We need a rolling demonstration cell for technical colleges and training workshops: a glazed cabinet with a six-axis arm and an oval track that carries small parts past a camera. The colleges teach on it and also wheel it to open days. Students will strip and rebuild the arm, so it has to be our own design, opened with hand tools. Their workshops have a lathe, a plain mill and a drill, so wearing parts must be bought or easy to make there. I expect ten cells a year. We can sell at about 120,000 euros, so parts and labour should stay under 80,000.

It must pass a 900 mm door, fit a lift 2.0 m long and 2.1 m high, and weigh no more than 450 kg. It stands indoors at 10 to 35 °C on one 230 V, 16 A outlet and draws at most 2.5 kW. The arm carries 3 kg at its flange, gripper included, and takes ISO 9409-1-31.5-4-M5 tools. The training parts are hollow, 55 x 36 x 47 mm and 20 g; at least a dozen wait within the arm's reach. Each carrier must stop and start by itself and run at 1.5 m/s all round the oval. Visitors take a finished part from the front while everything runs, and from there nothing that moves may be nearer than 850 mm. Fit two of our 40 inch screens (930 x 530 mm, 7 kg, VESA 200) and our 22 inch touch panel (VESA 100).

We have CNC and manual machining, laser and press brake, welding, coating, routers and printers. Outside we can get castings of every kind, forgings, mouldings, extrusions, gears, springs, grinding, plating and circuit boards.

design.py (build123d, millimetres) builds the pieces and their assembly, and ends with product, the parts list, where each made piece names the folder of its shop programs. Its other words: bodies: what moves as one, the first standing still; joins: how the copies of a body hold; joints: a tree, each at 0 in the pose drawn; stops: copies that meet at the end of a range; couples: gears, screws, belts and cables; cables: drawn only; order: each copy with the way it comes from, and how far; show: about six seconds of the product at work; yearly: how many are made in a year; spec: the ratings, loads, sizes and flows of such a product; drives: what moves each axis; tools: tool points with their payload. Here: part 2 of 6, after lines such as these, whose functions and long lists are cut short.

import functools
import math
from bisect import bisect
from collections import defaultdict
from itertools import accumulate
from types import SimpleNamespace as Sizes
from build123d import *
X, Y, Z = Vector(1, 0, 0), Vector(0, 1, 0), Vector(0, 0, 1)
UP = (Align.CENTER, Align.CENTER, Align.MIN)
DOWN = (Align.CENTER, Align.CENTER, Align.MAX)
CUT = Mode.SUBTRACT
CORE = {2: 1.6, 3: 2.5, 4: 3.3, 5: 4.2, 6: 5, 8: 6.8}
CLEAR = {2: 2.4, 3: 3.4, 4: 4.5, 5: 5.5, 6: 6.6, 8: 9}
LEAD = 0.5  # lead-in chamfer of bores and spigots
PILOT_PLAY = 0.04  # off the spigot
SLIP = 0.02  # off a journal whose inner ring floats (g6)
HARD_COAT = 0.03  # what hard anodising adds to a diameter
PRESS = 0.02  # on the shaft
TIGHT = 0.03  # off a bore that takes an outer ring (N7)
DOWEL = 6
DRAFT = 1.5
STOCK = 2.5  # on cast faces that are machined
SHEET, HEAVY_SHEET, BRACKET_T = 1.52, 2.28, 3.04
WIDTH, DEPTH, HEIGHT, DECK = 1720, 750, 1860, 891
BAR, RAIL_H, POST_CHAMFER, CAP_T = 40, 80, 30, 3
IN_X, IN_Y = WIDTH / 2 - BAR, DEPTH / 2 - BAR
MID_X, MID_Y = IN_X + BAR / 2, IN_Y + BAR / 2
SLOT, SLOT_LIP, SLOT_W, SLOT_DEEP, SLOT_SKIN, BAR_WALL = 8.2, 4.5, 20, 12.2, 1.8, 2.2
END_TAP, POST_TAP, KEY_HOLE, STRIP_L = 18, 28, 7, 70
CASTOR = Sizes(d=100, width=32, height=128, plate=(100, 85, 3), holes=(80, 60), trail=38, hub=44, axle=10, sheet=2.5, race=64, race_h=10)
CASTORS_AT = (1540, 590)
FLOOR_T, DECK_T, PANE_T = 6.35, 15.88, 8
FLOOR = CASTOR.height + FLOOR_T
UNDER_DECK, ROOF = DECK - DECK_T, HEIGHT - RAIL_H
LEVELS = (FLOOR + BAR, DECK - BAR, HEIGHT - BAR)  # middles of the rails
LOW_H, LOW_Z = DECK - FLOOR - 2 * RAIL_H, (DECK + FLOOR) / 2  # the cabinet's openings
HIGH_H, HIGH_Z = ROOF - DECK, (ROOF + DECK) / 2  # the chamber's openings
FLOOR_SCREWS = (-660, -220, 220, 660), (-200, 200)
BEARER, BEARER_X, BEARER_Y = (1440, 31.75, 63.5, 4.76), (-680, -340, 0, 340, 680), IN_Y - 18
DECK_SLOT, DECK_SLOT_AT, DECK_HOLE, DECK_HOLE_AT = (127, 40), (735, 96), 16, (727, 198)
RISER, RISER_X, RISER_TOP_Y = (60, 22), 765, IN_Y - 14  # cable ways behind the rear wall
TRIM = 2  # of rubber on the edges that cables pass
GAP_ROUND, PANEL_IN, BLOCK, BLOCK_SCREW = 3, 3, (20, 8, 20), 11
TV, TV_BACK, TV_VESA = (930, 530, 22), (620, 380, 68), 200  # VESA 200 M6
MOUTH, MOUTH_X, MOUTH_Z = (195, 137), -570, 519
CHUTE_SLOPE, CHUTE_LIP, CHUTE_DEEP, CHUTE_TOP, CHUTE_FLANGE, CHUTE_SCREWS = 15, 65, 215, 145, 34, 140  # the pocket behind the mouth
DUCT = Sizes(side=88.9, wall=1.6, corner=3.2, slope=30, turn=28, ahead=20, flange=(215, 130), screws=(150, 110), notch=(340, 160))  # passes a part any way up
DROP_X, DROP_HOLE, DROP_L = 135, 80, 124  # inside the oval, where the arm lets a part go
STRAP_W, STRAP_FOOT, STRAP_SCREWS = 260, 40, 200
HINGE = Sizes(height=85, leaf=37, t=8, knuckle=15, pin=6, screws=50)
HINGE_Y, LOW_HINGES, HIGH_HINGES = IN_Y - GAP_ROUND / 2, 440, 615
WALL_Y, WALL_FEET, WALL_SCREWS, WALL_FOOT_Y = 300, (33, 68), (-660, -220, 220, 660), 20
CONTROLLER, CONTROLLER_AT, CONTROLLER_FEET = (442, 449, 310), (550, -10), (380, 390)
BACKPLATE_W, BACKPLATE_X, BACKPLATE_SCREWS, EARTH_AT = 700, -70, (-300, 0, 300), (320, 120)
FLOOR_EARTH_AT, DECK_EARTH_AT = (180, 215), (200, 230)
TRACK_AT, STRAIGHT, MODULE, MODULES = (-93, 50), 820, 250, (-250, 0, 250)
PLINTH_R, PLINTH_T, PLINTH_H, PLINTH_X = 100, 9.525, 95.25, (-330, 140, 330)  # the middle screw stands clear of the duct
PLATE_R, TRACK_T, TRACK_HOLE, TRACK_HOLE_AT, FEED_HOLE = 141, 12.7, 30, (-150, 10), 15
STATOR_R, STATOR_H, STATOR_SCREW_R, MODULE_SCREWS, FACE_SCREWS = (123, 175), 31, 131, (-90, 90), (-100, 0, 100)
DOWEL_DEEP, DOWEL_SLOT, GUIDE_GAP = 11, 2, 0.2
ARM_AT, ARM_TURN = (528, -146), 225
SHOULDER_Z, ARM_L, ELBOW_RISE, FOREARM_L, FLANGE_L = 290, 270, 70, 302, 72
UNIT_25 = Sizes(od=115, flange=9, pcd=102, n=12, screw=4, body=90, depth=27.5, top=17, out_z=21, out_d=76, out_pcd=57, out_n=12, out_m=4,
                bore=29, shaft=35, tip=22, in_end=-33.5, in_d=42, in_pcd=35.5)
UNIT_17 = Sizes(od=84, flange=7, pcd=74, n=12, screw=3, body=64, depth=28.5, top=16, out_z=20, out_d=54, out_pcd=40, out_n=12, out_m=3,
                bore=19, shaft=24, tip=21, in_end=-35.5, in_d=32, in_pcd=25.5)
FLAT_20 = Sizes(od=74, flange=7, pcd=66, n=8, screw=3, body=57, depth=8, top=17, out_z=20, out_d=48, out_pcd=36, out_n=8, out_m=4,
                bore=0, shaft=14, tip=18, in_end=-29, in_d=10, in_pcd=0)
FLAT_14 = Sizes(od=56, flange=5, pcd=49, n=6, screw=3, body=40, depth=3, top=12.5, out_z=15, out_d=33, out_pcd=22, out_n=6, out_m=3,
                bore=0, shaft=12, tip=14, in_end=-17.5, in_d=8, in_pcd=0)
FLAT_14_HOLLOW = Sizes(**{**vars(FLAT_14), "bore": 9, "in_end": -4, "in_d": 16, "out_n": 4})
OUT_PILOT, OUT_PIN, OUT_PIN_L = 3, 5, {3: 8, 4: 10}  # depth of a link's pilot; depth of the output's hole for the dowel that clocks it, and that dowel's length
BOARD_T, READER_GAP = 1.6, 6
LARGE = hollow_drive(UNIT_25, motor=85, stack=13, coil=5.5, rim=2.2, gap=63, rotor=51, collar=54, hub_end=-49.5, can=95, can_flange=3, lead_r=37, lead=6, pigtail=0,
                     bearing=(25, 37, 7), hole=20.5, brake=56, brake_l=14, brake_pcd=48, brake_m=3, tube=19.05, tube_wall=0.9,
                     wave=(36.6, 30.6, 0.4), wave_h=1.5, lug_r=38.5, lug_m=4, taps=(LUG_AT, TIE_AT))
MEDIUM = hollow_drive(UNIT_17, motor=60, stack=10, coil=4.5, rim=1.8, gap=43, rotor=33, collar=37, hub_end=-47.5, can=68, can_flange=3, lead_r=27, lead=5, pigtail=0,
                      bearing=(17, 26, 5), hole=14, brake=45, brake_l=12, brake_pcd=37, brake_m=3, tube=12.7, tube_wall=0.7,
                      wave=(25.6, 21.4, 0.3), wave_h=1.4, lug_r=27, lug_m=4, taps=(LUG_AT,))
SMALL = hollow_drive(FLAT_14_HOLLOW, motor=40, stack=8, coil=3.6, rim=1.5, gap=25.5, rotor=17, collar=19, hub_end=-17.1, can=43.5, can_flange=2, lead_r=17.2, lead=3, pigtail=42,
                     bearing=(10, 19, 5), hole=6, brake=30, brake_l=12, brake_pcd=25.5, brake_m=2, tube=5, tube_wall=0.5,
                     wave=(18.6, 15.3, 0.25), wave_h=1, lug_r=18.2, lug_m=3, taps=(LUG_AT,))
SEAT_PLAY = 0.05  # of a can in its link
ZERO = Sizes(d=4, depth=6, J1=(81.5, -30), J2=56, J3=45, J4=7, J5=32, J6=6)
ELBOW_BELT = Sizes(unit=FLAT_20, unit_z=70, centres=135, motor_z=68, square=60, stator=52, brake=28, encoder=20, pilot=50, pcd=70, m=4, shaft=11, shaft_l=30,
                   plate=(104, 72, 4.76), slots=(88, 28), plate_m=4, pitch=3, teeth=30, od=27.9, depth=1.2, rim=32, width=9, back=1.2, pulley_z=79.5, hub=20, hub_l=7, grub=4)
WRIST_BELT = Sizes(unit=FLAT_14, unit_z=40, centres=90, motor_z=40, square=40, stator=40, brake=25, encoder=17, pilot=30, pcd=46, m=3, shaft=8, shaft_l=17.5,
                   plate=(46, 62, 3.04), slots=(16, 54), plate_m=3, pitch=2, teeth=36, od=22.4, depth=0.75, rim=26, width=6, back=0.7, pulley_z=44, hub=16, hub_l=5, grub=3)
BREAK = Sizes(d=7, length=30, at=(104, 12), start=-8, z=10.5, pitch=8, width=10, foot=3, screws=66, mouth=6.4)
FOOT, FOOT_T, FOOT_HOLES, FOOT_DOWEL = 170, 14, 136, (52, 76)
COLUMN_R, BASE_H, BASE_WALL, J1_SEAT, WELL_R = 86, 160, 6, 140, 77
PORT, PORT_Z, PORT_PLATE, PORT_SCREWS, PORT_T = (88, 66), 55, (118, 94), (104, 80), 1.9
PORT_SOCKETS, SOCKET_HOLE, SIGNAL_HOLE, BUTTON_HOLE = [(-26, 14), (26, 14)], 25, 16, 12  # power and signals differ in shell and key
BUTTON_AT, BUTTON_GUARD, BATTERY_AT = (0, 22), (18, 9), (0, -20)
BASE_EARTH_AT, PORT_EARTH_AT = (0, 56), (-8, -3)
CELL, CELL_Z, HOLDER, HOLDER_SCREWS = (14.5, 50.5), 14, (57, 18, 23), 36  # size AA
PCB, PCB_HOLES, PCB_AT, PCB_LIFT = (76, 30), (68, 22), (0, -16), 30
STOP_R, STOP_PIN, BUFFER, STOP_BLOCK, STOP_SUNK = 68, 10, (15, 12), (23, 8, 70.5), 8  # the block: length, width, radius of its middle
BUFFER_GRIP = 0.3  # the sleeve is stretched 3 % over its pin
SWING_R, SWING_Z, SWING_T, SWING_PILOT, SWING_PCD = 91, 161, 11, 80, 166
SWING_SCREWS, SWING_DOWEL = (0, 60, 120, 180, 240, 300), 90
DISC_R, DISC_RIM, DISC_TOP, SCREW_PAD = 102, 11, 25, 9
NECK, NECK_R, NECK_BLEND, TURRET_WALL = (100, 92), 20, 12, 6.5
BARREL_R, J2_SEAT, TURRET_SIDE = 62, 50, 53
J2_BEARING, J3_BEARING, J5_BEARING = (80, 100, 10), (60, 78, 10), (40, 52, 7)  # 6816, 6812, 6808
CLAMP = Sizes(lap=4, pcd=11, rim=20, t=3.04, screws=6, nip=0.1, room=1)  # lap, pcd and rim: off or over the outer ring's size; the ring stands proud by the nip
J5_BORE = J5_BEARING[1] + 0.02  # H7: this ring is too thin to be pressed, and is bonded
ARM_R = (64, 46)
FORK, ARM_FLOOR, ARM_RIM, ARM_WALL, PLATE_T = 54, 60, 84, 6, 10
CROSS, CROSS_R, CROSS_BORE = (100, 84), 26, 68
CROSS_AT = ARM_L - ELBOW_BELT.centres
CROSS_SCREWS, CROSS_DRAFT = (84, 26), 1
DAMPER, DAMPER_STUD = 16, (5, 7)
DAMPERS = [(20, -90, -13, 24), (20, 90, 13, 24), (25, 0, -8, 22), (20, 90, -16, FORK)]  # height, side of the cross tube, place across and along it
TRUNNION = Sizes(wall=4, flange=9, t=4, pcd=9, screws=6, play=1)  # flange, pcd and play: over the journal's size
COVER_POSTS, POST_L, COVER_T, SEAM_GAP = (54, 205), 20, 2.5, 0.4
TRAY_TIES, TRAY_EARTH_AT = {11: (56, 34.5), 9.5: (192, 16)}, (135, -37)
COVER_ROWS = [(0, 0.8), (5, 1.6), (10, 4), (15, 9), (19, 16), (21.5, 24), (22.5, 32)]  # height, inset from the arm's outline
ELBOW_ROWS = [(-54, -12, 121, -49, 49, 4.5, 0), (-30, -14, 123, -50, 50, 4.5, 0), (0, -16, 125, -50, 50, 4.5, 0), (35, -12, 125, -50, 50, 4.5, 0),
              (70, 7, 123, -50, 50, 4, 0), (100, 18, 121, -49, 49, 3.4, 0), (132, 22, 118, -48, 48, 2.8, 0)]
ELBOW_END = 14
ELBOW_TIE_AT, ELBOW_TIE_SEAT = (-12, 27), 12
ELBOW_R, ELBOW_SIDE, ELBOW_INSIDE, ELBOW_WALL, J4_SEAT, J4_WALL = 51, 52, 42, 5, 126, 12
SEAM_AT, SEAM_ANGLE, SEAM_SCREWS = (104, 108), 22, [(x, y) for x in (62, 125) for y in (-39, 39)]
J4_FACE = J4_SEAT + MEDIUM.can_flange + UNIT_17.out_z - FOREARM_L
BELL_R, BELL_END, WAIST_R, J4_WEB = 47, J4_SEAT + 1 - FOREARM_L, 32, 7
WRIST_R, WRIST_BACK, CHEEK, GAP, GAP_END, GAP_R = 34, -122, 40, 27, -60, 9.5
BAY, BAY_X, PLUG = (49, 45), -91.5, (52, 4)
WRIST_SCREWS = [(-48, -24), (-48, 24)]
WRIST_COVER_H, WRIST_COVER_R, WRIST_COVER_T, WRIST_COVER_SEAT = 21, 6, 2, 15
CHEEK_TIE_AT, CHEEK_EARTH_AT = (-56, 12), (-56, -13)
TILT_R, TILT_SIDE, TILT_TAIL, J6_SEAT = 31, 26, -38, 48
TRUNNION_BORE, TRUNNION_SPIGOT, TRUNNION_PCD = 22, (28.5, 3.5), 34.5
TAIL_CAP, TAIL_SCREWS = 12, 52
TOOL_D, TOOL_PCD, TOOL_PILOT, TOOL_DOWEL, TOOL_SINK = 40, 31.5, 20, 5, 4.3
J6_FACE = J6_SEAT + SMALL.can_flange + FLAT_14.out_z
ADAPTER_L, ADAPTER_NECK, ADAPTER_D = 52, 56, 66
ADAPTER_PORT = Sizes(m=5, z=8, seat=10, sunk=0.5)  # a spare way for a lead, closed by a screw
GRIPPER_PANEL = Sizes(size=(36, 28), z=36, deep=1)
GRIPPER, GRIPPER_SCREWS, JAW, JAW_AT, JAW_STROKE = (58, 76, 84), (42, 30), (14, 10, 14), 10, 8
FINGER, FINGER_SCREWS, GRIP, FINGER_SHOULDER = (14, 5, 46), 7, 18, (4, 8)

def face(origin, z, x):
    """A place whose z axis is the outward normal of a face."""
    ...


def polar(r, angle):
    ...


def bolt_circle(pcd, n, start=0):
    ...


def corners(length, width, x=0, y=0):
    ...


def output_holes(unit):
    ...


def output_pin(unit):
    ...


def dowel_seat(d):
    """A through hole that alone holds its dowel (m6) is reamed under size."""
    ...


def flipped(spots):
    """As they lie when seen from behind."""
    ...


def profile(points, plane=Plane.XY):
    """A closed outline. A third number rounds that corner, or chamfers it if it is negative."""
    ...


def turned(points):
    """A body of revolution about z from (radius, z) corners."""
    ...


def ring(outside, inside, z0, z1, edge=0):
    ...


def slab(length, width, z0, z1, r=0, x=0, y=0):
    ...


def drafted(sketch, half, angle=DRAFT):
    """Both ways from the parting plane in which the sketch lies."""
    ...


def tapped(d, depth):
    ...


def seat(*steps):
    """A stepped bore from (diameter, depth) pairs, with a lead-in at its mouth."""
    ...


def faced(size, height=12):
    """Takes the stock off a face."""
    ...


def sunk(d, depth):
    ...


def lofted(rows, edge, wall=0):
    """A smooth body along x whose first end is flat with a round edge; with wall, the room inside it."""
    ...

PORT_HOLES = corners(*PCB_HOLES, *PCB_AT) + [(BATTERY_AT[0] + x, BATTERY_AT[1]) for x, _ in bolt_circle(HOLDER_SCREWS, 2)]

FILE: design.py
def make_connector_plate():
    with BuildPart() as plate:
        with BuildSketch():
            RectangleRounded(*PORT_PLATE, 6)
            with Locations(*corners(*PORT_SCREWS)):
                Circle(CLEAR[4] / 2, mode=CUT)
            for spot, hole in zip((*PORT_SOCKETS, BUTTON_AT), (SOCKET_HOLE, SIGNAL_HOLE, BUTTON_HOLE)):
                with Locations(spot):
                    Circle(hole / 2 + 0.1, mode=CUT)
            with Locations(PORT_EARTH_AT):
                Circle(CLEAR[4] / 2, mode=CUT)
            with Locations(*PORT_HOLES):
                Circle(CLEAR[3] / 2, mode=CUT)
        extrude(amount=PORT_T)
    return plate.part


def make_panel_unit(hole, collar, front, back):
    """A socket, button or gland: its collar bears on z = 0, and a nut draws its threaded body from behind."""
    with BuildPart() as unit:
        add(turned([(0, -back), (hole / 2, -back, -LEAD), (hole / 2, 0), (collar / 2, 0), (collar / 2, 3), (hole / 2 - 1, 3), (hole / 2 - 1, front, -1), (0, front)]))
    return unit.part


def make_brake_button():
    """Only its key works it, and it lies sunk in a guard."""
    guard, high = BUTTON_GUARD
    with BuildPart() as button:
        add(make_panel_unit(BUTTON_HOLE, guard, high - 3, 18))
        add(ring(guard, guard - 4, 0, high))
        add(slab(1.5, 5, 0, high), mode=CUT)
    return button.part


def make_panel_nut(hole):
    with BuildPart() as nut:
        with BuildSketch():
            RegularPolygon(hole / 2 + 2, 6, major_radius=False)
            Circle(hole / 2, mode=CUT)
        extrude(amount=-4)
    return nut.part


def make_encoder_board():
    with BuildPart() as board:
        with BuildSketch():
            Rectangle(*PCB)
            with Locations(*corners(*PCB_HOLES)):
                Circle(1.6, mode=CUT)
        extrude(amount=BOARD_T)
    return board.part


CELL_SEAT = face((-CELL[1] / 2, 0, CELL_Z), X, Y)


def make_battery():
    r, length = CELL[0] / 2, CELL[1]
    return turned([(0, 0), (r, 0, -LEAD), (r, length - 1, -LEAD), (2.5, length - 1), (2.5, length), (0, length)])


def make_battery_holder():
    """The cell snaps in from +y, between the contacts in the end walls."""
    with BuildPart() as holder:
        add(slab(*HOLDER[:2], 0, HOLDER[2], 1))
        with Locations(CELL_SEAT):
            Cylinder(CELL[0] / 2 + 0.2, CELL[1], align=UP, mode=CUT)
            add(slab(HOLDER[1], CELL[0] - 1, 0, CELL[1], x=HOLDER[1] / 2), mode=CUT)
        with Locations(face((0, 0, 0), -Z, X)), Locations(*bolt_circle(HOLDER_SCREWS, 2)):
            Hole(3 / 2, 5)
    return holder.part


def make_buffer():
    return ring(BUFFER[0], STOP_PIN - BUFFER_GRIP, 0, BUFFER[1], LEAD)


# ---------------------------------------------------------------- turret

J1_OUT = J1_SEAT + LARGE.can_flange + UNIT_25.out_z
SWING_TOP = SWING_Z + SWING_T
SWING_WEB = SWING_TOP + 3 - J1_OUT
J2_FACE = face((0, J2_SEAT, SHOULDER_Z), Y, Z)
J2_FAR_FACE = face((0, -TURRET_SIDE, SHOULDER_Z), -Y, Z)


def clamp_holes(bearing):
    return bolt_circle(bearing[1] + CLAMP.pcd, CLAMP.screws, 30)


def make_bearing_clamp(bearing, zero):
    """Draws an outer ring against its shoulder, so that it stays when the warm casting has lost its grip."""
    with BuildPart() as clamp:
        add(ring(bearing[1] + CLAMP.rim, bearing[1] - CLAMP.lap, 0, CLAMP.t))
        with Locations((0, 0, CLAMP.t)), Locations(*clamp_holes(bearing)):
            sunk(3, CLAMP.t)
        with Locations((-zero, 0)):
            Hole(CLEAR[ZERO.d] / 2)
    return clamp.part


def make_swing_plate():
    u, pilot, hole = UNIT_25, (SWING_PILOT - PILOT_PLAY) / 2, (LARGE.tube + 0.05) / 2
    with BuildPart() as plate:
        add(turned([(hole, J1_OUT + 2), (u.shaft / 2 + 1.5, J1_OUT + 2), (u.shaft / 2 + 1.5, J1_OUT), (u.out_d / 2 + 0.02, J1_OUT),
                    (u.out_d / 2 + 0.02, SWING_Z, -LEAD), (SWING_R, SWING_Z, -1), (SWING_R, SWING_TOP, -LEAD), (pilot, SWING_TOP),
                    (pilot, SWING_TOP + 3, -LEAD), (hole, SWING_TOP + 3, -LEAD)]))
        with Locations(*output_holes(u)):
            Hole(CLEAR[u.out_m] / 2)
        with Locations(*output_pin(u)):
            Hole(dowel_seat(u.out_m) / 2)
        with Locations(polar(*ZERO.J1)):
            Hole(ZERO.d / 2)
        with Locations(*[polar(SWING_PCD / 2, a) for a in SWING_SCREWS]):
            Hole(6 / 2)
        with Locations(polar(SWING_PCD / 2, SWING_DOWEL)):
            Hole(dowel_seat(DOWEL) / 2)
        with Locations((STOP_R, 0)):
            Hole(dowel_seat(STOP_PIN) / 2)
    return plate.part


@functools.cache
def turret_outside():
    """As cast, parted at x = 0."""
    low, near, far = SWING_TOP - STOCK, J2_SEAT + STOCK, TURRET_SIDE + STOCK
    with BuildPart() as turret:
        neck = drafted(profile([(-NECK[1] / 2, SWING_TOP + 8), (NECK[1] / 2, SWING_TOP + 8), (NECK[1] / 2, SHOULDER_Z), (-NECK[1] / 2, SHOULDER_Z)], Plane.YZ), NECK[0] / 2)
        add(neck)
        fillet([e for e in turret.edges() if abs(e.center().X) > NECK[0] / 2 - 1 and abs(e.center().Y) > 1], NECK_R)
        add(turned([(0, low - 3), (DISC_R, low - 3), (DISC_R, SWING_TOP + DISC_RIM + 2, 7), (NECK[0] / 2 - 10, SWING_TOP + DISC_TOP), (0, SWING_TOP + DISC_TOP)]))
        fillet([e for e in turret.edges() if SWING_TOP + DISC_RIM + 5 < e.bounding_box().min.Z and e.bounding_box().max.Z < SWING_TOP + DISC_TOP + 1], NECK_BLEND)
        with Locations(face((0, 0, SHOULDER_Z), Y, Z)):
            add(ring(2 * BARREL_R, 0, -far - 2, near + 2) & drafted(profile([(-70, -far - 1.5), (70, -far - 1.5), (70, near + 1.5), (-70, near + 1.5)], Plane.XZ), BARREL_R + 1))
        add(drafted(profile([(-120, low - 2), (120, low - 2), (120, 400), (-120, 400)], Plane.YZ), DISC_R + 1), mode=Mode.INTERSECT)
    return turret.part


@functools.cache
def turret_room():
    inner, near, far, pilot = BARREL_R - TURRET_WALL, LARGE.can / 2 - STOCK, J2_BEARING[1] / 2 - 2 - STOCK, SWING_PILOT / 2 - STOCK
    with BuildPart() as room:
        with Locations(face((0, 0, SHOULDER_Z), Y, Z)):
            add(turned([(0, -TURRET_SIDE - 32), (far, -TURRET_SIDE - 30), (far, -TURRET_SIDE + 13), (inner, -TURRET_SIDE + 13, 5), (inner, J2_SEAT - 12, 5),
                        (near, J2_SEAT - 12), (near, J2_SEAT + 30), (0, J2_SEAT + 32)]))
        add(slab(NECK[0] - 2 * TURRET_WALL, NECK[1] - 2 * TURRET_WALL - 6, SWING_TOP + 10, SHOULDER_Z - 20, NECK_R - 4))
        add(turned([(0, SWING_TOP - 32), (pilot - 2, SWING_TOP - 30), (pilot - 2, SWING_TOP + 12), (0, SWING_TOP + 12)]))
    return room.part


def make_turret():
    with BuildPart() as turret:
        add(turret_outside())
        add(turret_room(), mode=CUT)
        with Locations(face((0, 0, SWING_TOP), -Z, X)):
            faced(220)
            seat((SWING_PILOT, 4))
            with Locations(polar(SWING_PCD / 2, -SWING_DOWEL)):
                Hole(DOWEL / 2, 9)
            with Locations(*flipped([polar(*ZERO.J1)])):
                Hole(CLEAR[ZERO.d] / 2, DISC_TOP)
        with Locations((0, 0, SWING_TOP + SCREW_PAD)), Locations(*[polar(SWING_PCD / 2, a) for a in SWING_SCREWS]):
            Cylinder(6.5, 14, align=UP, mode=CUT)
            Hole(CLEAR[6] / 2, SCREW_PAD)
        with Locations(J2_FACE):
            Cylinder(BARREL_R + 1, 10, align=UP, mode=CUT)
            seat((LARGE.can + SEAT_PLAY, 13))
            with Locations(*bolt_circle(UNIT_25.pcd, UNIT_25.n)):
                Hole(UNIT_25.screw / 2, 13)
        with Locations(J2_FAR_FACE):
            Cylinder(BARREL_R + 1, 10, align=UP, mode=CUT)
            seat((J2_BEARING[1] - TIGHT, J2_BEARING[2] - CLAMP.nip), (J2_BEARING[1] - 4, 14))
            with Locations(*clamp_holes(J2_BEARING)):
                tapped(3, 8)
            with Locations((-ZERO.J2, 0)):
                Hole(ZERO.d / 2, ZERO.depth)
    return turret.part


# ---------------------------------------------------------------- lower arm

J2_OUT = J2_SEAT + LARGE.can_flange + UNIT_25.out_z
J3_SEAT = ELBOW_BELT.unit_z - FLAT_20.flange
J3_OUT = ELBOW_BELT.unit_z - FLAT_20.out_z
# The dampers meet the turret and the elbow's casting just beyond each end of the ranges of J2 and J3
DAMPER_SEATS = [Pos(CROSS_AT, 0, FORK) * Rot(0, 0, side) * Pos(CROSS[side != 0] / 2, 0) * Rot(0, 90 + CROSS_DRAFT, 0) * Pos(along, across) for _, side, across, along in DAMPERS]


def arm_outline(z, inset=0):
    """Two arcs joined by their tangents."""
    big, small = ARM_R[0] - inset, ARM_R[1] - inset
    angle = math.degrees(math.acos((big - small) / ARM_L))
    (ax, ay), (bx, by) = polar(big, angle), polar(small, angle)
    with BuildSketch(Plane.XY.offset(z)) as outline:
        with BuildLine():
            ThreePointArc((ax, ay), (-big, 0), (ax, -ay))
            Line((ax, -ay), (ARM_L + bx, -by))
            ThreePointArc((ARM_L + bx, -by), (ARM_L + small, 0), (ARM_L + bx, by))
            Line((ARM_L + bx, by), (ax, ay))
        make_face()
    return outline.sketch


def cross_outline(length, width, r, z):
    return profile([(x, y, r) for x, y in (corners(length, width, CROSS_AT)[k] for k in (0, 1, 3, 2))], Plane.XY.offset(z))


@functools.cache
def lower_arm_outside():
    """As cast, parted at the fork's inner face."""
    with BuildPart() as arm:
        extrude(arm_outline(FORK), ARM_RIM + STOCK - FORK, taper=DRAFT)
        extrude(cross_outline(*CROSS, CROSS_R, FORK), -2 * FORK - STOCK, taper=CROSS_DRAFT)
    return arm.part


@functools.cache
def lower_arm_room():
    """The belt tray, the motor's tunnel and the reducers' recesses: one core."""
    top = ARM_RIM + STOCK + 20
    with BuildPart() as room:
        extrude(arm_outline(ARM_FLOOR, ARM_WALL + 1), top - ARM_FLOOR)
        add(ring(2 * ARM_R[0], 0, ARM_FLOOR, ARM_RIM + STOCK), mode=CUT)
        add(slab(CROSS[0] + 2, 56, ARM_FLOOR, ELBOW_BELT.motor_z + STOCK, 12, CROSS_AT), mode=CUT)
        with Locations((COVER_POSTS[1], 0)):
            add(ring(14, 0, ARM_FLOOR, ARM_RIM + STOCK), mode=CUT)
        with Locations((ARM_L, 0)):
            add(ring(2 * ARM_R[1], 0, ARM_FLOOR, J3_SEAT + STOCK), mode=CUT)
            add(ring(FLAT_20.body - 2 * STOCK, 0, FORK - 15, top - 1))
        add(slab(CROSS_BORE, CROSS_BORE, -FORK - STOCK - 8, top - 1, 14, CROSS_AT))
        add(slab(CROSS[0] - 2 * ARM_WALL - 3, CROSS_BORE, 20 - FORK, FORK - 2, CROSS_R - ARM_WALL, CROSS_AT))
        add(turned([(0, FORK - 20), (UNIT_25.od / 2 - 1, FORK - 20), (UNIT_25.od / 2 - 1, FORK + 11.5), (UNIT_25.body / 2 - 1, FORK + 11.5),
                    (UNIT_25.body / 2 - 1, J2_OUT - OUT_PILOT - STOCK), (UNIT_25.out_d / 2 - STOCK, J2_OUT - OUT_PILOT - STOCK), (UNIT_25.out_d / 2 - STOCK, J2_OUT - 3),
                    (UNIT_25.shaft / 2 + 2.5, J2_OUT - 3), (UNIT_25.shaft / 2 + 2.5, top - 1), (0, top - 1)]))
    return room.part


def make_lower_arm():
    with BuildPart() as arm:
        add(lower_arm_outside())
        add(lower_arm_room(), mode=CUT)
        with Locations((0, 0, ARM_RIM)):
            faced(700)
            with Locations(*output_holes(UNIT_25)):
                Hole(CLEAR[UNIT_25.out_m] / 2, 15)
            with Locations(*output_pin(UNIT_25)):
                Hole(dowel_seat(UNIT_25.out_m) / 2, 15)
            with Locations(*[(x, 0) for x in COVER_POSTS]):
                tapped(4, 8)
        add(slab(CROSS[0] + 6, 60, ELBOW_BELT.motor_z, ARM_RIM, 10, CROSS_AT), mode=CUT)
        with Locations((0, 0, ELBOW_BELT.motor_z)), Locations(*corners(*ELBOW_BELT.slots, CROSS_AT)):
            tapped(ELBOW_BELT.plate_m, 9)
        with Locations((ARM_L, 0, J3_SEAT)):
            Cylinder(FLAT_20.od / 2 + 3, 25, align=UP, mode=CUT)
            seat((FLAT_20.body + 0.04, 10))
            with Locations(*bolt_circle(FLAT_20.pcd, FLAT_20.n)):
                Hole(FLAT_20.screw / 2, 10)
        with Locations(face((0, 0, FORK), -Z, X)):
            seat((UNIT_25.od + 3, 14), (UNIT_25.body + 3, J2_OUT - FORK - OUT_PILOT))
        with Locations(face((0, 0, J2_OUT - OUT_PILOT), -Z, X)):
            seat((UNIT_25.out_d + PILOT_PLAY, OUT_PILOT))
        with Locations(*DAMPER_SEATS):
            Hole(DAMPER_STUD[0] / 2, 10)
        with Locations(face((CROSS_AT, 0, -FORK), -Z, X)):
            faced(120)
            with Locations(*corners(*CROSS_SCREWS)):
                tapped(6, 15)
            with Locations((-CROSS_SCREWS[0] / 2, 0), (CROSS_SCREWS[0] / 2, 0)):
                Hole(DOWEL / 2, 10)
    return arm.part


def make_damper(height, d=DAMPER, stud=DAMPER_STUD):
    with BuildPart() as damper:
        add(turned([(0, 0), (d / 2, 0), (d / 2, height, d / 8), (0, height)]))
        Cylinder(stud[0] / 2, stud[1], align=DOWN)
    return damper.part


TRAY_DEEP = ARM_RIM - FORK - PLATE_T
CLIP_HOLES = [(BREAK.at[0] + x, BREAK.at[1] + y) for x, y in bolt_circle(BREAK.screws, 2, 90)]
TRAY_TAPS = [*CLIP_HOLES, *TRAY_TIES.values(), TRAY_EARTH_AT]
TRUNNIONS = {"Shoulder": (0, J2_BEARING, FORK - TURRET_SIDE), "Elbow": (ARM_L, J3_BEARING, FORK - ELBOW_SIDE)}  # place, bearing, gap to it
SIDE_ZEROS = [(-ZERO.J2, 0), (ARM_L - ZERO.J3, 0)]


def trunnion_holes(bearing):
    return bolt_circle(bearing[0] + TRUNNION.pcd, TRUNNION.screws, 30)


def clamp_room(bearing, gap):
    """Diameter and depth of the side plate's recess over a bearing's clamp."""
    return bearing[1] + CLAMP.rim + 2 * CLAMP.room, CLAMP.nip + CLAMP.t + CLAMP.room - gap


def make_arm_trunnion(name):
    """Hard anodised for the inner ring to float on. It finds its own centre in the bearing before its screws are drawn tight; z = 0 is the floor of the side plate's tray."""
    (_, bearing, gap), t = TRUNNIONS[name], TRUNNION
    r, bore, rim, end = (bearing[0] - SLIP - HARD_COAT) / 2, bearing[0] / 2 - t.wall, bearing[0] / 2 + t.flange, -PLATE_T - gap - bearing[2]
    with BuildPart() as trunnion:
        add(turned([(bore, t.t, -1.5), (rim, t.t, -LEAD), (rim, 0), (r, 0), (r, end, -LEAD), (bore, end, -1.5)]))
        with Locations(*trunnion_holes(bearing)):
            Hole(CLEAR[4] / 2)
    return trunnion.part


def side_slot():
    """For the cross tube's second dowel. It points at the first one's hole, so that the pins' pitch may stray."""
    with BuildSketch() as outline:
        with Locations((CROSS_AT + CROSS_SCREWS[0] / 2, 0)):
            SlotCenterToCenter(DOWEL_SLOT, DOWEL)
    return outline.sketch


def make_side_plate():
    """The far side of the fork; z = 0 is its inner face."""
    with BuildPart() as plate:
        extrude(arm_outline(0), ARM_RIM - FORK)
        extrude(arm_outline(PLATE_T, ARM_WALL - 1), ARM_RIM, mode=CUT)  # the cables' tray
        for x, bearing, gap in TRUNNIONS.values():
            size, deep = clamp_room(bearing, gap)
            with Locations((x, 0)):
                Cylinder(size / 2, deep, align=UP, mode=CUT)
            with Locations((x, 0, PLATE_T)):
                seat((bearing[0] + TRUNNION.play, PLATE_T))
                with Locations(*trunnion_holes(bearing)):
                    Hole(4 / 2)
        with Locations(*SIDE_ZEROS):
            Hole(ZERO.d / 2)
        with Locations((CROSS_AT, 0, PLATE_T)):
            add(slab(50, 50, -PLATE_T, 0, 12), mode=CUT)  # way to the elbow motor's socket
            with Locations(*corners(*CROSS_SCREWS)):
                Hole(CLEAR[6] / 2)
            with Locations((-CROSS_SCREWS[0] / 2, 0)):
                Hole(DOWEL / 2)
        extrude(side_slot(), PLATE_T, mode=CUT)
        with Locations(*[(x, 0) for x in COVER_POSTS], *TRAY_TAPS):
            Hole(4 / 2)
    return plate.part


@functools.cache
def arm_dome(wall=0):
    crown = COVER_ROWS[-1][0]
    with BuildPart() as dome:
        loft([arm_outline(z * (crown - wall) / crown, inset + wall * (1 - 0.6 * z / crown)) for z, inset in COVER_ROWS])
    return dome.part


def make_arm_cover():
    with BuildPart() as cover:
        add(arm_dome())
        add(arm_dome(COVER_T), mode=CUT)
        split(bisect_by=Plane.XY.offset(SEAM_GAP))
        with Locations(*[(x, 0) for x in COVER_POSTS]):
            Hole(CLEAR[4] / 2)
    return cover.part


# ---------------------------------------------------------------- elbow

SEAM = face((*SEAM_AT, 0), (*polar(1, 90 + SEAM_ANGLE), 0), (*polar(1, 180 + SEAM_ANGLE), 0))
J4_SEAT_FACE = face((J4_SEAT, ELBOW_RISE, 0), X, Y)
J3_NEAR_FACE = face((0, 0, -ELBOW_SIDE), -Z, Y)
J3_FAR_FACE = face((0, 0, ELBOW_SIDE), Z, Y)
ELBOW_ZERO = face((J4_SEAT - ZERO.J4, ELBOW_RISE - 50, 0), -Y, X)


@functools.cache
def elbow_skin(wall=0):
    back, front = ELBOW_ROWS[0][0] + 2 + wall, J4_SEAT + STOCK + 1
    with BuildPart() as skin:
        add(lofted(ELBOW_ROWS, ELBOW_END, wall))
        add(drafted(profile([(back, -50), (front, -50), (front, 150), (back, 150)]), 60), mode=Mode.INTERSECT)
    return skin.part


def above_seam(gap=0):
    return SEAM * slab(200, 140, 0, 110, x=100 + gap)


@functools.cache
def elbow_outside():
    """As cast, parted at z = 0."""
    with BuildPart() as elbow:
        add(elbow_skin())
        end = ELBOW_SIDE + STOCK
        add(turned([(0, -end), (ELBOW_R - 1.4, -end), (ELBOW_R, 0), (ELBOW_R - 1.4, end), (0, end)]))
    return elbow.part

@functools.cache
def elbow_room():
    inside, near, far = ELBOW_INSIDE - STOCK, 10, J3_BEARING[1] / 2 - 3 - STOCK
    with BuildPart() as room:
        add(elbow_skin(ELBOW_WALL))
        with Locations(J4_SEAT_FACE * Pos(0, 0, -J4_WALL)):
            faced(140, 40)
        with Locations(J3_NEAR_FACE * Pos(0, 0, inside - ELBOW_SIDE), J3_FAR_FACE * Pos(0, 0, inside - ELBOW_SIDE)):
            Cylinder(ELBOW_R - 4, 20, align=UP, mode=CUT)
        with Locations(SEAM), Locations(*SEAM_SCREWS):
            add(slab(12, 16, -16, 10, 5), mode=CUT)
        add(ring(2 * (ELBOW_R - ELBOW_WALL - 1), 0, -inside, inside, 2))
        add(turned([(0, -ELBOW_SIDE - 25), (near - 1, -ELBOW_SIDE - 25), (near, -inside), (far, inside), (far, ELBOW_SIDE + STOCK), (far - 1, ELBOW_SIDE + 25), (0, ELBOW_SIDE + 25)]))
        with Locations(J4_SEAT_FACE):
            add(turned([(0, -20), (MEDIUM.can / 2 - STOCK, -20), (MEDIUM.can / 2 - STOCK, 28), (0, 30)]))
    return room.part


def make_elbow_housing():
    with BuildPart() as elbow:
        add(elbow_outside())
        add(elbow_room(), mode=CUT)
        add(above_seam(), mode=CUT)
        with Locations(SEAM), Locations(*SEAM_SCREWS):
            tapped(3, 8)
        with Locations(J4_SEAT_FACE):
            faced(130)
            seat((MEDIUM.can + SEAT_PLAY, J4_WALL + 1))
            with Locations(*bolt_circle(UNIT_17.pcd, UNIT_17.n)):
                tapped(UNIT_17.screw, 7.5)
        with Locations(J3_NEAR_FACE):
            faced(130)
            seat((FLAT_20.out_d + 0.04, ELBOW_SIDE - J3_OUT))
            with Locations(*output_holes(FLAT_20)):
                Hole(CLEAR[FLAT_20.out_m] / 2, 15)
            with Locations(*flipped(output_pin(FLAT_20))):
                Hole(dowel_seat(FLAT_20.out_m) / 2, 15)
        with Locations(J3_FAR_FACE):
            faced(130)
            seat((J3_BEARING[1] - TIGHT, J3_BEARING[2] - CLAMP.nip), (J3_BEARING[1] - 6, 14), (FLAT_20.out_pcd + 12, ELBOW_SIDE + ELBOW_INSIDE))
            with Locations(*clamp_holes(J3_BEARING)):
                tapped(3, 8)
        with Locations((*ELBOW_TIE_AT, -ELBOW_INSIDE)):
            Cylinder(ELBOW_TIE_SEAT / 2, 8, align=UP, mode=CUT)
            Hole(4 / 2, ELBOW_SIDE - ELBOW_INSIDE)
        with Locations(J3_FAR_FACE * Pos(-ZERO.J3, 0), ELBOW_ZERO):
            Hole(ZERO.d / 2, ZERO.depth)
    return elbow.part


def make_elbow_cover():
    with BuildPart() as room:
        add(elbow_skin(COVER_T))
        with Locations(SEAM), Locations(*SEAM_SCREWS):
            add(slab(10, 14, -5, 80, 4.5), mode=CUT)
    with BuildPart() as cover:
        add(elbow_skin())
        add(room.part, mode=CUT)
        add(above_seam(SEAM_GAP), mode=Mode.INTERSECT)
        with Locations(SEAM * Pos(0, 0, 6)), Locations(*SEAM_SCREWS):
            Cylinder(3.2, 90, align=UP, mode=CUT)
            Hole(CLEAR[3] / 2, 7)
    return cover.part


# ---------------------------------------------------------------- forearm and wrist

BELL_FACE = face((BELL_END, 0, 0), -X, Z)
BELT_CHEEK = face((0, CHEEK, 0), Y, X)
CABLE_CHEEK = face((0, -CHEEK, 0), -Y, X)
J5_OUT = WRIST_BELT.unit_z - FLAT_14.out_z
J5_WEB = 2.5
BELL_ZERO = face((BELL_END + ZERO.J4, 0, -BELL_R), -Z, X)
J5_FACE, TRUNNION_FACE = face((0, TILT_SIDE, 0), Y, Z), face((0, -TILT_SIDE, 0), -Y, Z)
TILT_ZERO, ADAPTER_ZERO = face((-TILT_R, 0, ZERO.J6), -X, Z), face((-ADAPTER_NECK / 2, 0, ZERO.J6), -X, Z)


def wrist_outline(plane, back, inset=0):
    r = WRIST_R - inset
    with BuildSketch(plane) as outline:
        with BuildLine():
            FilletPolyline((0, r), (back + inset, r), (back + inset, -r), (0, -r), radius=10 - inset)
            ThreePointArc((0, -r), (r, 0), (0, r))
        make_face()
    return outline.sketch


@functools.cache
def forearm_outside():
    """As cast, parted at z = 0."""
    side, gap, end = CHEEK + STOCK + 0.5, GAP - STOCK - 0.5, GAP_END + STOCK
    with BuildPart() as forearm:
        add(drafted(profile([(WRIST_BACK, -side), (40, -side), (40, -gap), (end, -gap, 8), (end, gap, 8), (40, gap), (40, side), (WRIST_BACK, side)]), WRIST_R + 1))
        extrude(wrist_outline(Plane.XZ, WRIST_BACK - 1), 50, both=True, mode=Mode.INTERSECT)
        with Locations(face((0, 0, 0), X, Z)):
            add(turned([(0, BELL_END - STOCK - 2), (BELL_R, BELL_END - STOCK), (BELL_R, BELL_END + 22, 25), (WAIST_R, WRIST_BACK - 6, 14), (WAIST_R, WRIST_BACK + 6), (0, WRIST_BACK + 6)]))
    return forearm.part


@functools.cache
def forearm_rooms():
    """Two cores: the motor bay with the way to the J4 screws, and the bell over the J4 reducer."""
    u, web = UNIT_17, J4_FACE + J4_WEB + STOCK
    with BuildPart() as bay:
        with Locations(face((BAY_X, 0, 0), Y, X)):
            add(slab(*BAY, -CHEEK - 25, CHEEK + 25, 5))
        with Locations(face((0, 0, 0), X, Z)):
            add(turned([(0, web), (PLUG[0] / 2 - 2 - STOCK, web, 3), (PLUG[0] / 2 - 2 - STOCK, GAP_END + 20), (0, GAP_END + 22)]))
    with BuildPart() as bell:
        with Locations(face((0, 0, 0), X, Z)):
            add(turned([(0, BELL_END - 42), (u.od / 2 - 1.5, BELL_END - 40), (u.od / 2 - 1.5, BELL_END + 11.5), (u.body / 2 - 1.5, BELL_END + 11.5),
                        (u.body / 2 - 1.5, J4_FACE - OUT_PILOT - STOCK), (u.out_d / 2 - STOCK, J4_FACE - OUT_PILOT - STOCK), (u.out_d / 2 - STOCK, J4_FACE - 3), (0, J4_FACE - 3)]))
    return bay.part, bell.part


def make_forearm():
    u, b, deep = UNIT_17, WRIST_BELT, J4_FACE - BELL_END
    with BuildPart() as forearm:
        add(forearm_outside())
        add(forearm_rooms(), mode=CUT)
        add(slab(150, 2 * GAP, -50, 50, GAP_R, GAP_END + 75), mode=CUT)
        with Locations(BELL_FACE):
            faced(110)
            seat((u.od + 2, 14), (u.body + 2, deep - OUT_PILOT))
            with Locations((0, 0, OUT_PILOT - deep)):
                seat((u.out_d + PILOT_PLAY, OUT_PILOT), (u.shaft + 3, OUT_PILOT + 1.5), (MEDIUM.tube + 0.1, OUT_PILOT + 12))
            with Locations(*output_holes(u)):
                Hole(CLEAR[u.out_m] / 2, deep + J4_WEB + 1)
            with Locations(*flipped(output_pin(u))):
                Hole(dowel_seat(u.out_m) / 2, deep + J4_WEB + 1)
        with Locations(BELL_ZERO):
            Hole(ZERO.d / 2, ZERO.depth)
        with Locations(face((GAP_END, 0, 0), X, Z)):
            add(ring(PLUG[0], 0, -PLUG[1], GAP_R), mode=CUT)
            Hole(PLUG[0] / 2 - 2, GAP_END - J4_FACE - J4_WEB)
        with Locations(BELT_CHEEK * Pos(WRIST_BACK / 2 + 20, 0), CABLE_CHEEK * Pos(WRIST_BACK / 2 + 20, 0)):
            faced(170)
        with Locations(BELT_CHEEK, CABLE_CHEEK), Locations(*WRIST_SCREWS):
            tapped(3, 8)
        with Locations(BELT_CHEEK):
            seat((FLAT_14.od + 1, FLAT_14.flange), (FLAT_14.body + 0.04, CHEEK - GAP))
            with Locations(*bolt_circle(FLAT_14.pcd, FLAT_14.n)):
                Hole(FLAT_14.screw / 2, CHEEK - GAP)
            with Locations(*corners(*b.slots, -b.centres)):
                tapped(b.plate_m, 8)
        with Locations(CABLE_CHEEK):
            seat((J5_BORE, J5_BEARING[2]), (J5_BEARING[1] - 4, CHEEK - GAP))
            with Locations((-ZERO.J5, 0)):
                Hole(ZERO.d / 2, CHEEK - GAP)
            with Locations(CHEEK_TIE_AT, CHEEK_EARTH_AT):
                tapped(4, 8)
    return forearm.part


def wrist_dome(wall=0):
    with BuildPart() as dome:
        extrude(wrist_outline(Plane.XY, WRIST_BACK, wall), WRIST_COVER_H - wall, taper=DRAFT)
        fillet(dome.edges().group_by(Axis.Z)[-1], WRIST_COVER_R - wall)
    return dome.part


def make_wrist_cover():
    with BuildPart() as cover:
        add(wrist_dome())
        add(wrist_dome(WRIST_COVER_T), mode=CUT)
        with Locations(*WRIST_SCREWS):
            Cylinder(5, WRIST_COVER_H - 1, align=UP)
            with Locations((0, 0, WRIST_COVER_H)):
                Hole(3.2, WRIST_COVER_H - WRIST_COVER_SEAT)
                Hole(CLEAR[3] / 2)
    return cover.part


def make_bay_plug():
    """A puller takes the place of the set screw in its middle."""
    r = (PLUG[0] + 2 * PRESS) / 2
    with BuildPart() as plug:
        add(turned([(0, 0), (r, 0), (r, -PLUG[1], -LEAD), (0, -PLUG[1])]))
        Hole(4 / 2)
    return plug.part


def make_tilt_housing():
    """z along the tool, y along J5."""
    bore, u = (SMALL.can + SEAT_PLAY) / 2, FLAT_14
    with BuildPart() as tilt:
        add(turned([(bore, TILT_TAIL, -LEAD), (TILT_R, TILT_TAIL, -LEAD), (TILT_R, 20), (u.od / 2, J6_SEAT), (bore, J6_SEAT, -LEAD)]))
        with Locations(J5_FACE, TRUNNION_FACE):
            faced(120)
        with Locations(J5_FACE):
            Hole(u.out_d / 2 + 0.02, TILT_SIDE - J5_OUT)
            with Locations(*output_holes(u)):
                Hole(CLEAR[u.out_m] / 2, 12)
            with Locations(*flipped(output_pin(u))):
                Hole(dowel_seat(u.out_m) / 2, 12)
        with Locations(TRUNNION_FACE):
            seat((TRUNNION_SPIGOT[0], 14), (TRUNNION_SPIGOT[0] - 0.5, TILT_SIDE + J5_OUT - J5_WEB))
            with Locations(*bolt_circle(TRUNNION_PCD, 4, 45)):
                Hole(3 / 2, 12)
        with Locations(TRUNNION_FACE * Pos(-ZERO.J5, 0), TILT_ZERO):
            Hole(ZERO.d / 2, ZERO.depth)
        with Locations((0, 0, J6_SEAT)), Locations(*bolt_circle(u.pcd, u.n)):
            tapped(u.screw, 7)
        with Locations(face((0, 0, TILT_TAIL), -Z, X)), Locations(*bolt_circle(TAIL_SCREWS, 2)):
            tapped(3, 7)
    return tilt.part


def make_tail_cap():
    with BuildPart() as cap:
        add(turned([(TILT_R - 9, 0), (TILT_R - LEAD, 0), (TILT_R - 2, TAIL_CAP, 7), (0, TAIL_CAP), (0, TAIL_CAP - 2), (TILT_R - 9, TAIL_CAP - 2, 3)]))
        with Locations(face((0, TILT_SIDE, 0), Y, X), face((0, -TILT_SIDE, 0), -Y, X)):
            faced(80)
        with Locations((0, 0, 5)), Locations(*bolt_circle(TAIL_SCREWS, 2)):
            Cylinder(3, TAIL_CAP, align=UP, mode=CUT)
            Hole(CLEAR[3] / 2, 5)
    return cap.part


def make_trunnion():
    """Hard anodised; z = 0 is the tilt housing's flat."""
    r, spigot, deep, length = (J5_BEARING[0] - SLIP - HARD_COAT) / 2, (TRUNNION_SPIGOT[0] - PILOT_PLAY - HARD_COAT) / 2, TRUNNION_SPIGOT[1], CHEEK - TILT_SIDE
    with BuildPart() as trunnion:
        add(turned([(TRUNNION_BORE / 2, length, -1), (r, length, -0.3), (r, 0, -LEAD), (spigot, 0), (spigot, -deep, -LEAD), (TRUNNION_BORE / 2, -deep, -1)]))
        with Locations(*bolt_circle(TRUNNION_PCD, 4, 45)):
            Hole(CLEAR[3] / 2)
    return trunnion.part


TOOL_WEB = FLANGE_L - J6_FACE
PORT_SEAT = face((0, ADAPTER_NECK / 2 - ADAPTER_PORT.sunk, ADAPTER_PORT.z), Y, X)


def make_tool_flange():
    """z = 0 is the tool's face."""
    u, hole = FLAT_14_HOLLOW, (SMALL.tube + 0.1) / 2
    with BuildPart() as flange:
        add(turned([(hole, -3), (TOOL_PILOT / 2, -3), (TOOL_PILOT / 2, 0, -0.3), (TOOL_D / 2, 0, -LEAD), (TOOL_D / 2, -TOOL_WEB - 1.5, -LEAD),
                    (u.out_d / 2 + 0.02, -TOOL_WEB - 1.5, -0.3), (u.out_d / 2 + 0.02, -TOOL_WEB), (hole, -TOOL_WEB)]))
        with Locations(*output_holes(u)):
            Hole(3, TOOL_SINK)
            Hole(CLEAR[u.out_m] / 2)
        with Locations(*output_pin(u)):
            Hole(dowel_seat(u.out_m) / 2)
        with Locations(*bolt_circle(TOOL_PCD, 4, 45)):
            Hole(5 / 2)
        with Locations((TOOL_PCD / 2, 0)):
            Hole(TOOL_DOWEL / 2, 5)
    return flange.part


def make_gripper_adapter():
    pilot = (TOOL_PILOT - PILOT_PLAY) / 2
    with BuildPart() as adapter:
        add(turned([(6, -2.5), (pilot, -2.5, -LEAD), (pilot, 0), (ADAPTER_NECK / 2, 0, -2), (ADAPTER_NECK / 2, 24), (ADAPTER_D / 2, 34), (ADAPTER_D / 2, ADAPTER_L, -1),
                    (21.5, ADAPTER_L, -LEAD), (21.5, 12), (6, 12)]))
        with Locations((0, 0, 12)):
            with Locations(*bolt_circle(TOOL_PCD, 4, 45)):
                Hole(CLEAR[5] / 2, 12)
            with Locations((TOOL_PCD / 2, 0)):
                Hole(TOOL_DOWEL / 2, 12)
        with Locations((0, 0, ADAPTER_L)), Locations(*corners(*GRIPPER_SCREWS)):
            tapped(4, 10)
        with Locations(ADAPTER_ZERO):
            Hole(ZERO.d / 2, ZERO.depth)
        with Locations(PORT_SEAT):
            Cylinder(ADAPTER_PORT.seat / 2, 2, align=UP, mode=CUT)
            Hole(ADAPTER_PORT.m / 2, 12)
            Hole(CORE[ADAPTER_PORT.m] / 2, ADAPTER_NECK / 2)
    return adapter.part


def make_gripper_body():
    depth, width, length = GRIPPER
    with BuildPart() as body:
        add(slab(depth, width, 0, length, 2))
        add(ring(42.9, 0, -3, 0, LEAD))
        with Locations((0, 0, length)):
            Box(JAW[0] + 0.1, width, 4, align=DOWN, mode=CUT)
            with Locations((0, 0, -4)):
                Box(JAW[0] + 6.1, width, 4.1, align=DOWN, mode=CUT)
                Box(JAW[0] - 2, width, 8.1, align=DOWN, mode=CUT)
            with Locations(*corners(*GRIPPER_SCREWS)):
                Hole(4, length - 12)
                Hole(CLEAR[4] / 2, length)
        with Locations(*[face((0, a * width / 2, GRIPPER_PANEL.z), Y * a, X) for a in (-1, 1)]):
            add(slab(*GRIPPER_PANEL.size, -GRIPPER_PANEL.deep, 0, 3), mode=CUT)
        add(ring(10, 0, -9, -3))  # keyed socket
    return body.part


def make_gripper_jaw():
    """z = 0 is the body's end, y the way that it opens."""
    with BuildPart() as jaw:
        add(slab(JAW[0], JAW[1], -4.05, JAW[2], y=JAW[1] / 2))
        add(slab(JAW[0] + 6, 2 * JAW[1], -8.05, -4.05, y=JAW[1]))
        add(slab(5, JAW[1], -12, -8.05, x=3, y=JAW[1] / 2))
        add(slab(5, 3 * JAW[1], -12, -8.5, x=3, y=-JAW[1] / 2))  # its rack
        with Locations(face((0, JAW[1], JAW[2] / 2 + 1), Y, X)), Locations(*bolt_circle(FINGER_SCREWS, 2)):
            Hole(1.5, JAW[1])
    return jaw.part


def make_finger():
    """x along it, z = 0 its gripping face; the shoulder lies on the part's top and keeps it upright."""
    (width, t, length), (thick, reach) = FINGER, FINGER_SHOULDER
    with BuildPart() as finger:
        add(slab(length, width, -reach, t, 2, length / 2))
        for start, end in ((0, length - GRIP - thick), (length - GRIP, length)):
            add(slab(end - start, width, -reach, 0, x=(start + end) / 2), mode=CUT)
        with Locations((JAW[2] / 2, 0, t)), Locations(*bolt_circle(FINGER_SCREWS, 2, 90)):
            Hole(CLEAR[3] / 2)
    return finger.part


# ---------------------------------------------------------------- frame

def bar_section(plane, slots, tall=False, cut=0):
    """slots: the sides whose slots are open, as angles; cut: the 45 degree face of a corner post."""
    half, lip, floor = BAR / 2, BAR / 2 - SLOT_LIP, BAR / 2 - SLOT_DEEP
    web, rim, high = 2, half - BAR_WALL, RAIL_H / 2 if tall else half
    void = SLOT_W / 2 + BAR_WALL
    with BuildSketch(plane) as bar:
        add(profile([(-half, -high, 2), (half, -high, -cut or 2), (half, high, 2), (-half, high, 2)]))
        for v in ((-half, half) if tall else (0,)):
            with Locations((0, v)):
                Circle(CORE[8] / 2, mode=CUT)
            for side in (0, 90, 180, 270):
                if (tall and side == (90 if v < 0 else 270)) or (cut and side in (0, 270)):
                    continue
                mouth = half + 1 if side in slots else half - SLOT_SKIN
                flank = [(mouth, SLOT / 2), (lip, SLOT / 2), (lip, SLOT_W / 2), (SLOT_W / 2 + web, SLOT_W / 2), (floor, floor - web)]
                with Locations(Pos(0, v) * Rot(0, 0, side)):
                    add(profile(flank + [(a, -b) for a, b in flank[::-1]]), mode=CUT)
        with Locations(*[(u, v) for u, v in corners(rim + void, rim + void + 2 * (high - half)) if not (cut and u > 0 > v)]):
            RectangleRounded(rim - void, rim - void, 1, mode=CUT)
        if tall:
            quarter = [(rim, half - void), (void - web, half - void), (floor - web, half - floor)]
            side = [(u, -v) for u, v in quarter[::-1]] + quarter
            add(profile(side + [(-u, -v) for u, v in side]), mode=CUT)
    return bar.sketch


def tap_ends(length, cores):
    for way in (X, -X):
        with Locations(*[face(way * length / 2 + Z * z, way, Y) for z in cores]):
            Hole(8 / 2, END_TAP)


def rail_section(roof):
    return bar_section(Plane.YZ, (0, 270) if roof else (0, 90, 270), tall=True)


def make_rail(length, roof=False):
    """Along x, with its slotted inner side toward +y."""
    with BuildPart() as rail:
        extrude(rail_section(roof), length / 2, both=True)
        tap_ends(length, (-BAR / 2, BAR / 2))
    return rail.part


POST_L_ALL = HEIGHT - CAP_T - FLOOR


def post_section(cut):
    return bar_section(Plane.XY, (90, 180), cut=cut)


def hinge_heights(*doors, places=(-1, 0, 1)):
    """A hinge's two screws, and between them the set screw that locks its tapped strip in the closed slot."""
    return [z + a * apart / 2 + b * HINGE.screws / 2 for z, apart in doors for a in (-1, 1) for b in places]


LOW_DOOR, HIGH_DOOR = (LOW_Z, LOW_HINGES), (HIGH_Z, HIGH_HINGES)
RIGHT_HINGES, LEFT_HINGES = [(-Y, LOW_DOOR), (-Y, HIGH_DOOR)], [(-Y, LOW_DOOR), (X, HIGH_DOOR)]


def make_post(cut=0, hinges=()):
    """Upright, with its open slots toward -x and +y; hinges: each door with the face that carries it."""
    with BuildPart() as post:
        extrude(post_section(cut), POST_L_ALL)
        with Locations(face((0, 0, 0), -Z, X)):
            Hole(8 / 2, POST_TAP)
        for way in (-X, Y):  # key holes for the rails' screws
            with Locations(*[face(way * BAR / 2 + Z * (z + a * BAR / 2 - FLOOR), way, Z) for z in LEVELS for a in (-1, 1)]):
                Hole(KEY_HOLE / 2, BAR)
        for side, door in hinges:
            with Locations(*[face(side * BAR / 2 + Z * (z - FLOOR), side, Z) for z in hinge_heights(door)]):
                Hole(CLEAR[6] / 2, SLOT_LIP)
    return post.part


def make_post_cap(cut=0):
    half = BAR / 2
    with BuildPart() as cap:
        extrude(profile([(-half, -half, 2), (half, -half, -cut or 2), (half, half, 2), (-half, half, 2)]), CAP_T)
        add(ring(CORE[8] + PRESS, 0, -12, 0))
    return cap.part


def roof_bar_section():
    return bar_section(Plane.YZ, (0, 180, 270))


def make_roof_bar():
    with BuildPart() as bar:
        extrude(roof_bar_section(), IN_Y, both=True)
    return bar.part


def make_angle_bracket():
    """Its legs lie on z = 0 and x = 0, with their holes in the middle of a bar."""
    with BuildPart() as bracket:
        extrude(profile([(0, 0), (BAR, 0), (BAR, 6), (6, BAR), (0, BAR)], Plane.XZ), 18, both=True)
        add(slab(BAR, 28, 6, BAR, x=BAR / 2 + 6), mode=CUT)
        with Locations((BAR / 2, 0, 6), face((6, 0, BAR / 2), X, Y)):
            Hole(CLEAR[6] / 2, 6)
    return bracket.part


def make_hammer_nut(d):  # slot 8
    with BuildPart() as nut:
        extrude(profile([(-9.5, 0), (-9.5, -5, -2.5), (9.5, -5, -2.5), (9.5, 0)], Plane.YZ), 3.9, both=True)
        add(ring(7.8, 0, 0, 2.2))
        Hole(d / 2)
    return nut.part


def make_tapped_strip():  # slot 8
    with BuildPart() as bar:
        extrude(profile([(-3.9, 2.2), (-3.9, 0), (-9.5, 0), (-9.5, -5, -2.5), (9.5, -5, -2.5), (9.5, 0), (3.9, 0), (3.9, 2.2)], Plane.YZ), STRIP_L / 2, both=True)
        with GridLocations(HINGE.screws / 2, 0, 3, 1):
            Hole(6 / 2)
    return bar.part


BLOCK_FACE = BAR / 2 - PANEL_IN - SHEET


def make_panel_block():
    """Locks in a slot by a quarter turn; the panel is screwed to its +y side."""
    with BuildPart() as block:
        add(slab(BLOCK[0], BLOCK[1] + BLOCK_FACE, 0, BLOCK[2], 2, y=(BLOCK_FACE - BLOCK[1]) / 2))
        add(ring(SLOT - 0.2, 0, -SLOT_LIP, 0))
        add(slab(SLOT - 0.2, 15, -SLOT_LIP - 3, -SLOT_LIP, 2))
        with Locations(face((0, BLOCK_FACE, BLOCK_SCREW), Y, X)):
            Hole(5 / 2, 14)
    return block.part


def castor_holes():
    return [spot for centre in corners(*CASTORS_AT) for spot in corners(*CASTOR.holes, *centre)]


def floor_screws():
    return [(x, a * MID_Y) for x in FLOOR_SCREWS[0] for a in (-1, 1)] + [(a * MID_X, y) for y in FLOOR_SCREWS[1] for a in (-1, 1)]


STRAP_Y = -DEPTH / 2 + PANEL_IN + SHEET + 1 + TV_BACK[2]
FOOT_SCREW = STRAP_FOOT - 15
UPRIGHT_SCREWS = [(a * STRAP_SCREWS / 2, STRAP_Y + FOOT_SCREW) for a in (-1, 1)] + [(BACKPLATE_X + x, -FOOT_SCREW) for x in BACKPLATE_SCREWS]
UPRIGHT_TOPS = [(x, y) for x, y in UPRIGHT_SCREWS if x != BACKPLATE_X]  # the duct passes there


def make_floor_plate():
    w, d = WIDTH / 2, DEPTH / 2
    with BuildPart() as floor:
        extrude(profile([(-w, -d, -POST_CHAMFER), (w, -d, -POST_CHAMFER), (w, d, 2), (-w, d, 2)]), FLOOR_T)
        with Locations(*castor_holes(), *corners(2 * MID_X, 2 * MID_Y)):
            Hole(CLEAR[8] / 2)
        with Locations(*floor_screws(), *corners(*CONTROLLER_FEET, *CONTROLLER_AT)):
            Hole(CLEAR[6] / 2)
        with Locations(*UPRIGHT_SCREWS):
            Hole(6 / 2)
        with Locations(FLOOR_EARTH_AT):
            Hole(5 / 2)
    return floor.part


def make_deck_bearer():
    """An angle along x whose corner lies against the rail and the deck."""
    length, leg, drop, t = BEARER
    with BuildPart() as bearer:
        extrude(profile([(0, 0), (leg, 0), (leg, -t), (t, -t), (t, -drop), (0, -drop)], Plane.YZ), length / 2, both=True)
        for x in BEARER_X:
            with Locations((x, IN_Y - BEARER_Y, 0), face((x + 20, t, LEVELS[1] - BAR / 2 - UNDER_DECK), Y, X)):
                Hole(CLEAR[6] / 2, t)
    return bearer.part


ARM_FOOT = Pos(*ARM_AT) * Rot(0, 0, ARM_TURN)
CHUTE_Y, CHUTE_RISE = -DEPTH / 2 + PANEL_IN + SHEET, UNDER_DECK - MOUTH_Z
CHUTE_HOLE = CHUTE_FLANGE - 13
CHUTE_TAPS = [(MOUTH_X + a * CHUTE_SCREWS / 2, CHUTE_Y + CHUTE_DEEP + CHUTE_HOLE) for a in (-1, 1)]
DROP_AT = (TRACK_AT[0] + DROP_X, TRACK_AT[1])
DUCT_HEAD = Pos(*DROP_AT) * Rot(0, 0, 180 + DUCT.turn) * Pos(DUCT.ahead, 0)  # x points down the duct
DUCT_BORE = DUCT.side - 2 * DUCT.wall
DUCT_MOUTH = (DUCT_BORE / math.sin(math.radians(DUCT.slope)), DUCT_BORE, 20)
DUCT_TAPS = [tuple((DUCT_HEAD * Pos(spot)).position)[:2] for spot in corners(*DUCT.screws)]
UNDER_DECK_SCREWS = [(x, a * BEARER_Y) for x in BEARER_X for a in (-1, 1)] + CHUTE_TAPS + DUCT_TAPS + UPRIGHT_TOPS
FEED_AT = (45, STATOR_SCREW_R)  # the track's supply, under the middle module at the rear


def plinth_screws(both=True):
    r = PLINTH_R - PLINTH_T / 2
    half = [(x, -r) for x in PLINTH_X] + [(STRAIGHT / 2 + r, 0)]
    return half + [(-x, -y) for x, y in half] * both


def make_deck():
    with BuildPart() as deck:
        with BuildSketch():
            RectangleRounded(2 * IN_X - 1, 2 * IN_Y - 1, 2)
            with Locations(DECK_SLOT_AT):
                SlotOverall(*DECK_SLOT, rotation=90, mode=CUT)
            with Locations(DECK_HOLE_AT, (TRACK_AT[0] + FEED_AT[0], TRACK_AT[1] + FEED_AT[1])):
                Circle(DECK_HOLE / 2, mode=CUT)
            with Locations(TRACK_AT), Locations(TRACK_HOLE_AT):
                Circle(TRACK_HOLE / 2, mode=CUT)
            with Locations(DUCT_HEAD):
                RectangleRounded(*DUCT_MOUTH, mode=CUT)
            with Locations((-RISER_X, IN_Y), (RISER_X, IN_Y)):
                RectangleRounded(RISER[0], 2 * RISER[1], 8, mode=CUT)
        extrude(amount=DECK_T)
        with Locations(ARM_FOOT):
            with Locations(*corners(FOOT_HOLES, FOOT_HOLES)):
                Hole(CLEAR[8] / 2)
            with Locations((FOOT_DOWEL[0], -FOOT_DOWEL[1]), (-FOOT_DOWEL[0], FOOT_DOWEL[1])):
                Hole(dowel_seat(DOWEL) / 2)
        with Locations(TRACK_AT), Locations(*plinth_screws()):
            Hole(CLEAR[5] / 2)
        with Locations(*[(x, WALL_Y + WALL_FOOT_Y) for x in WALL_SCREWS]):
            Hole(5 / 2)
        with Locations(*[face((x, y, 0), -Z, X) for x, y in UNDER_DECK_SCREWS]):
            tapped(6, 10)
        with Locations(face((*DECK_EARTH_AT, 0), -Z, X)):
            tapped(5, 10)
    return deck.part


def edge_trim(opening, t):
    """Lines an opening in something t thick whose top is z = 0."""
    with BuildPart() as trim:
        for grow, z0, z1, mode in ((0, -t, 0, Mode.ADD), (TRIM, 0, TRIM, Mode.ADD), (0.8, -t - TRIM, -t, Mode.ADD), (-TRIM, -t - TRIM, TRIM, CUT)):
            with BuildSketch(Plane.XY.offset(z0)):
                opening(grow)
            extrude(amount=z1 - z0, mode=mode)
    return trim.part


def make_slot_trim():
    return edge_trim(lambda grow: SlotOverall(DECK_SLOT[0] + 2 * grow, DECK_SLOT[1] + 2 * grow, rotation=90), DECK_T)


def make_riser_trim():
    with BuildPart() as trim:
        add(edge_trim(lambda grow: RectangleRounded(RISER[0] + 2 * grow, 2 * (RISER[1] + grow), 8 + grow), DECK_T + SHEET))
        split(bisect_by=Plane.XZ.offset(TRIM))
    return trim.part


# ---------------------------------------------------------------- castors, 100 x 32 with brake

AXLE_Z = CASTOR.d / 2 - CASTOR.height
AXLE = face((-CASTOR.trail, 0, AXLE_Z), Y, X)
PEDAL_PIVOT = (-CASTOR.trail - 20, AXLE_Z + 55)


def make_castor_plate():
    c, t = CASTOR, CASTOR.plate[2]
    with BuildPart() as plate:
        add(slab(*c.plate[:2], -t, 0, 7.5))
        with Locations(*corners(*c.holes)):
            Hole(CLEAR[8] / 2)
        crown = -t - c.race_h - c.sheet - 0.2
        add(turned([(0, -t), (0.36 * c.race, -t), (0.46 * c.race, -t - 0.49 * c.race_h), (6, -t - 0.49 * c.race_h), (6, crown), (9, crown), (6, crown - 3), (0, crown - 3)]))
    return plate.part
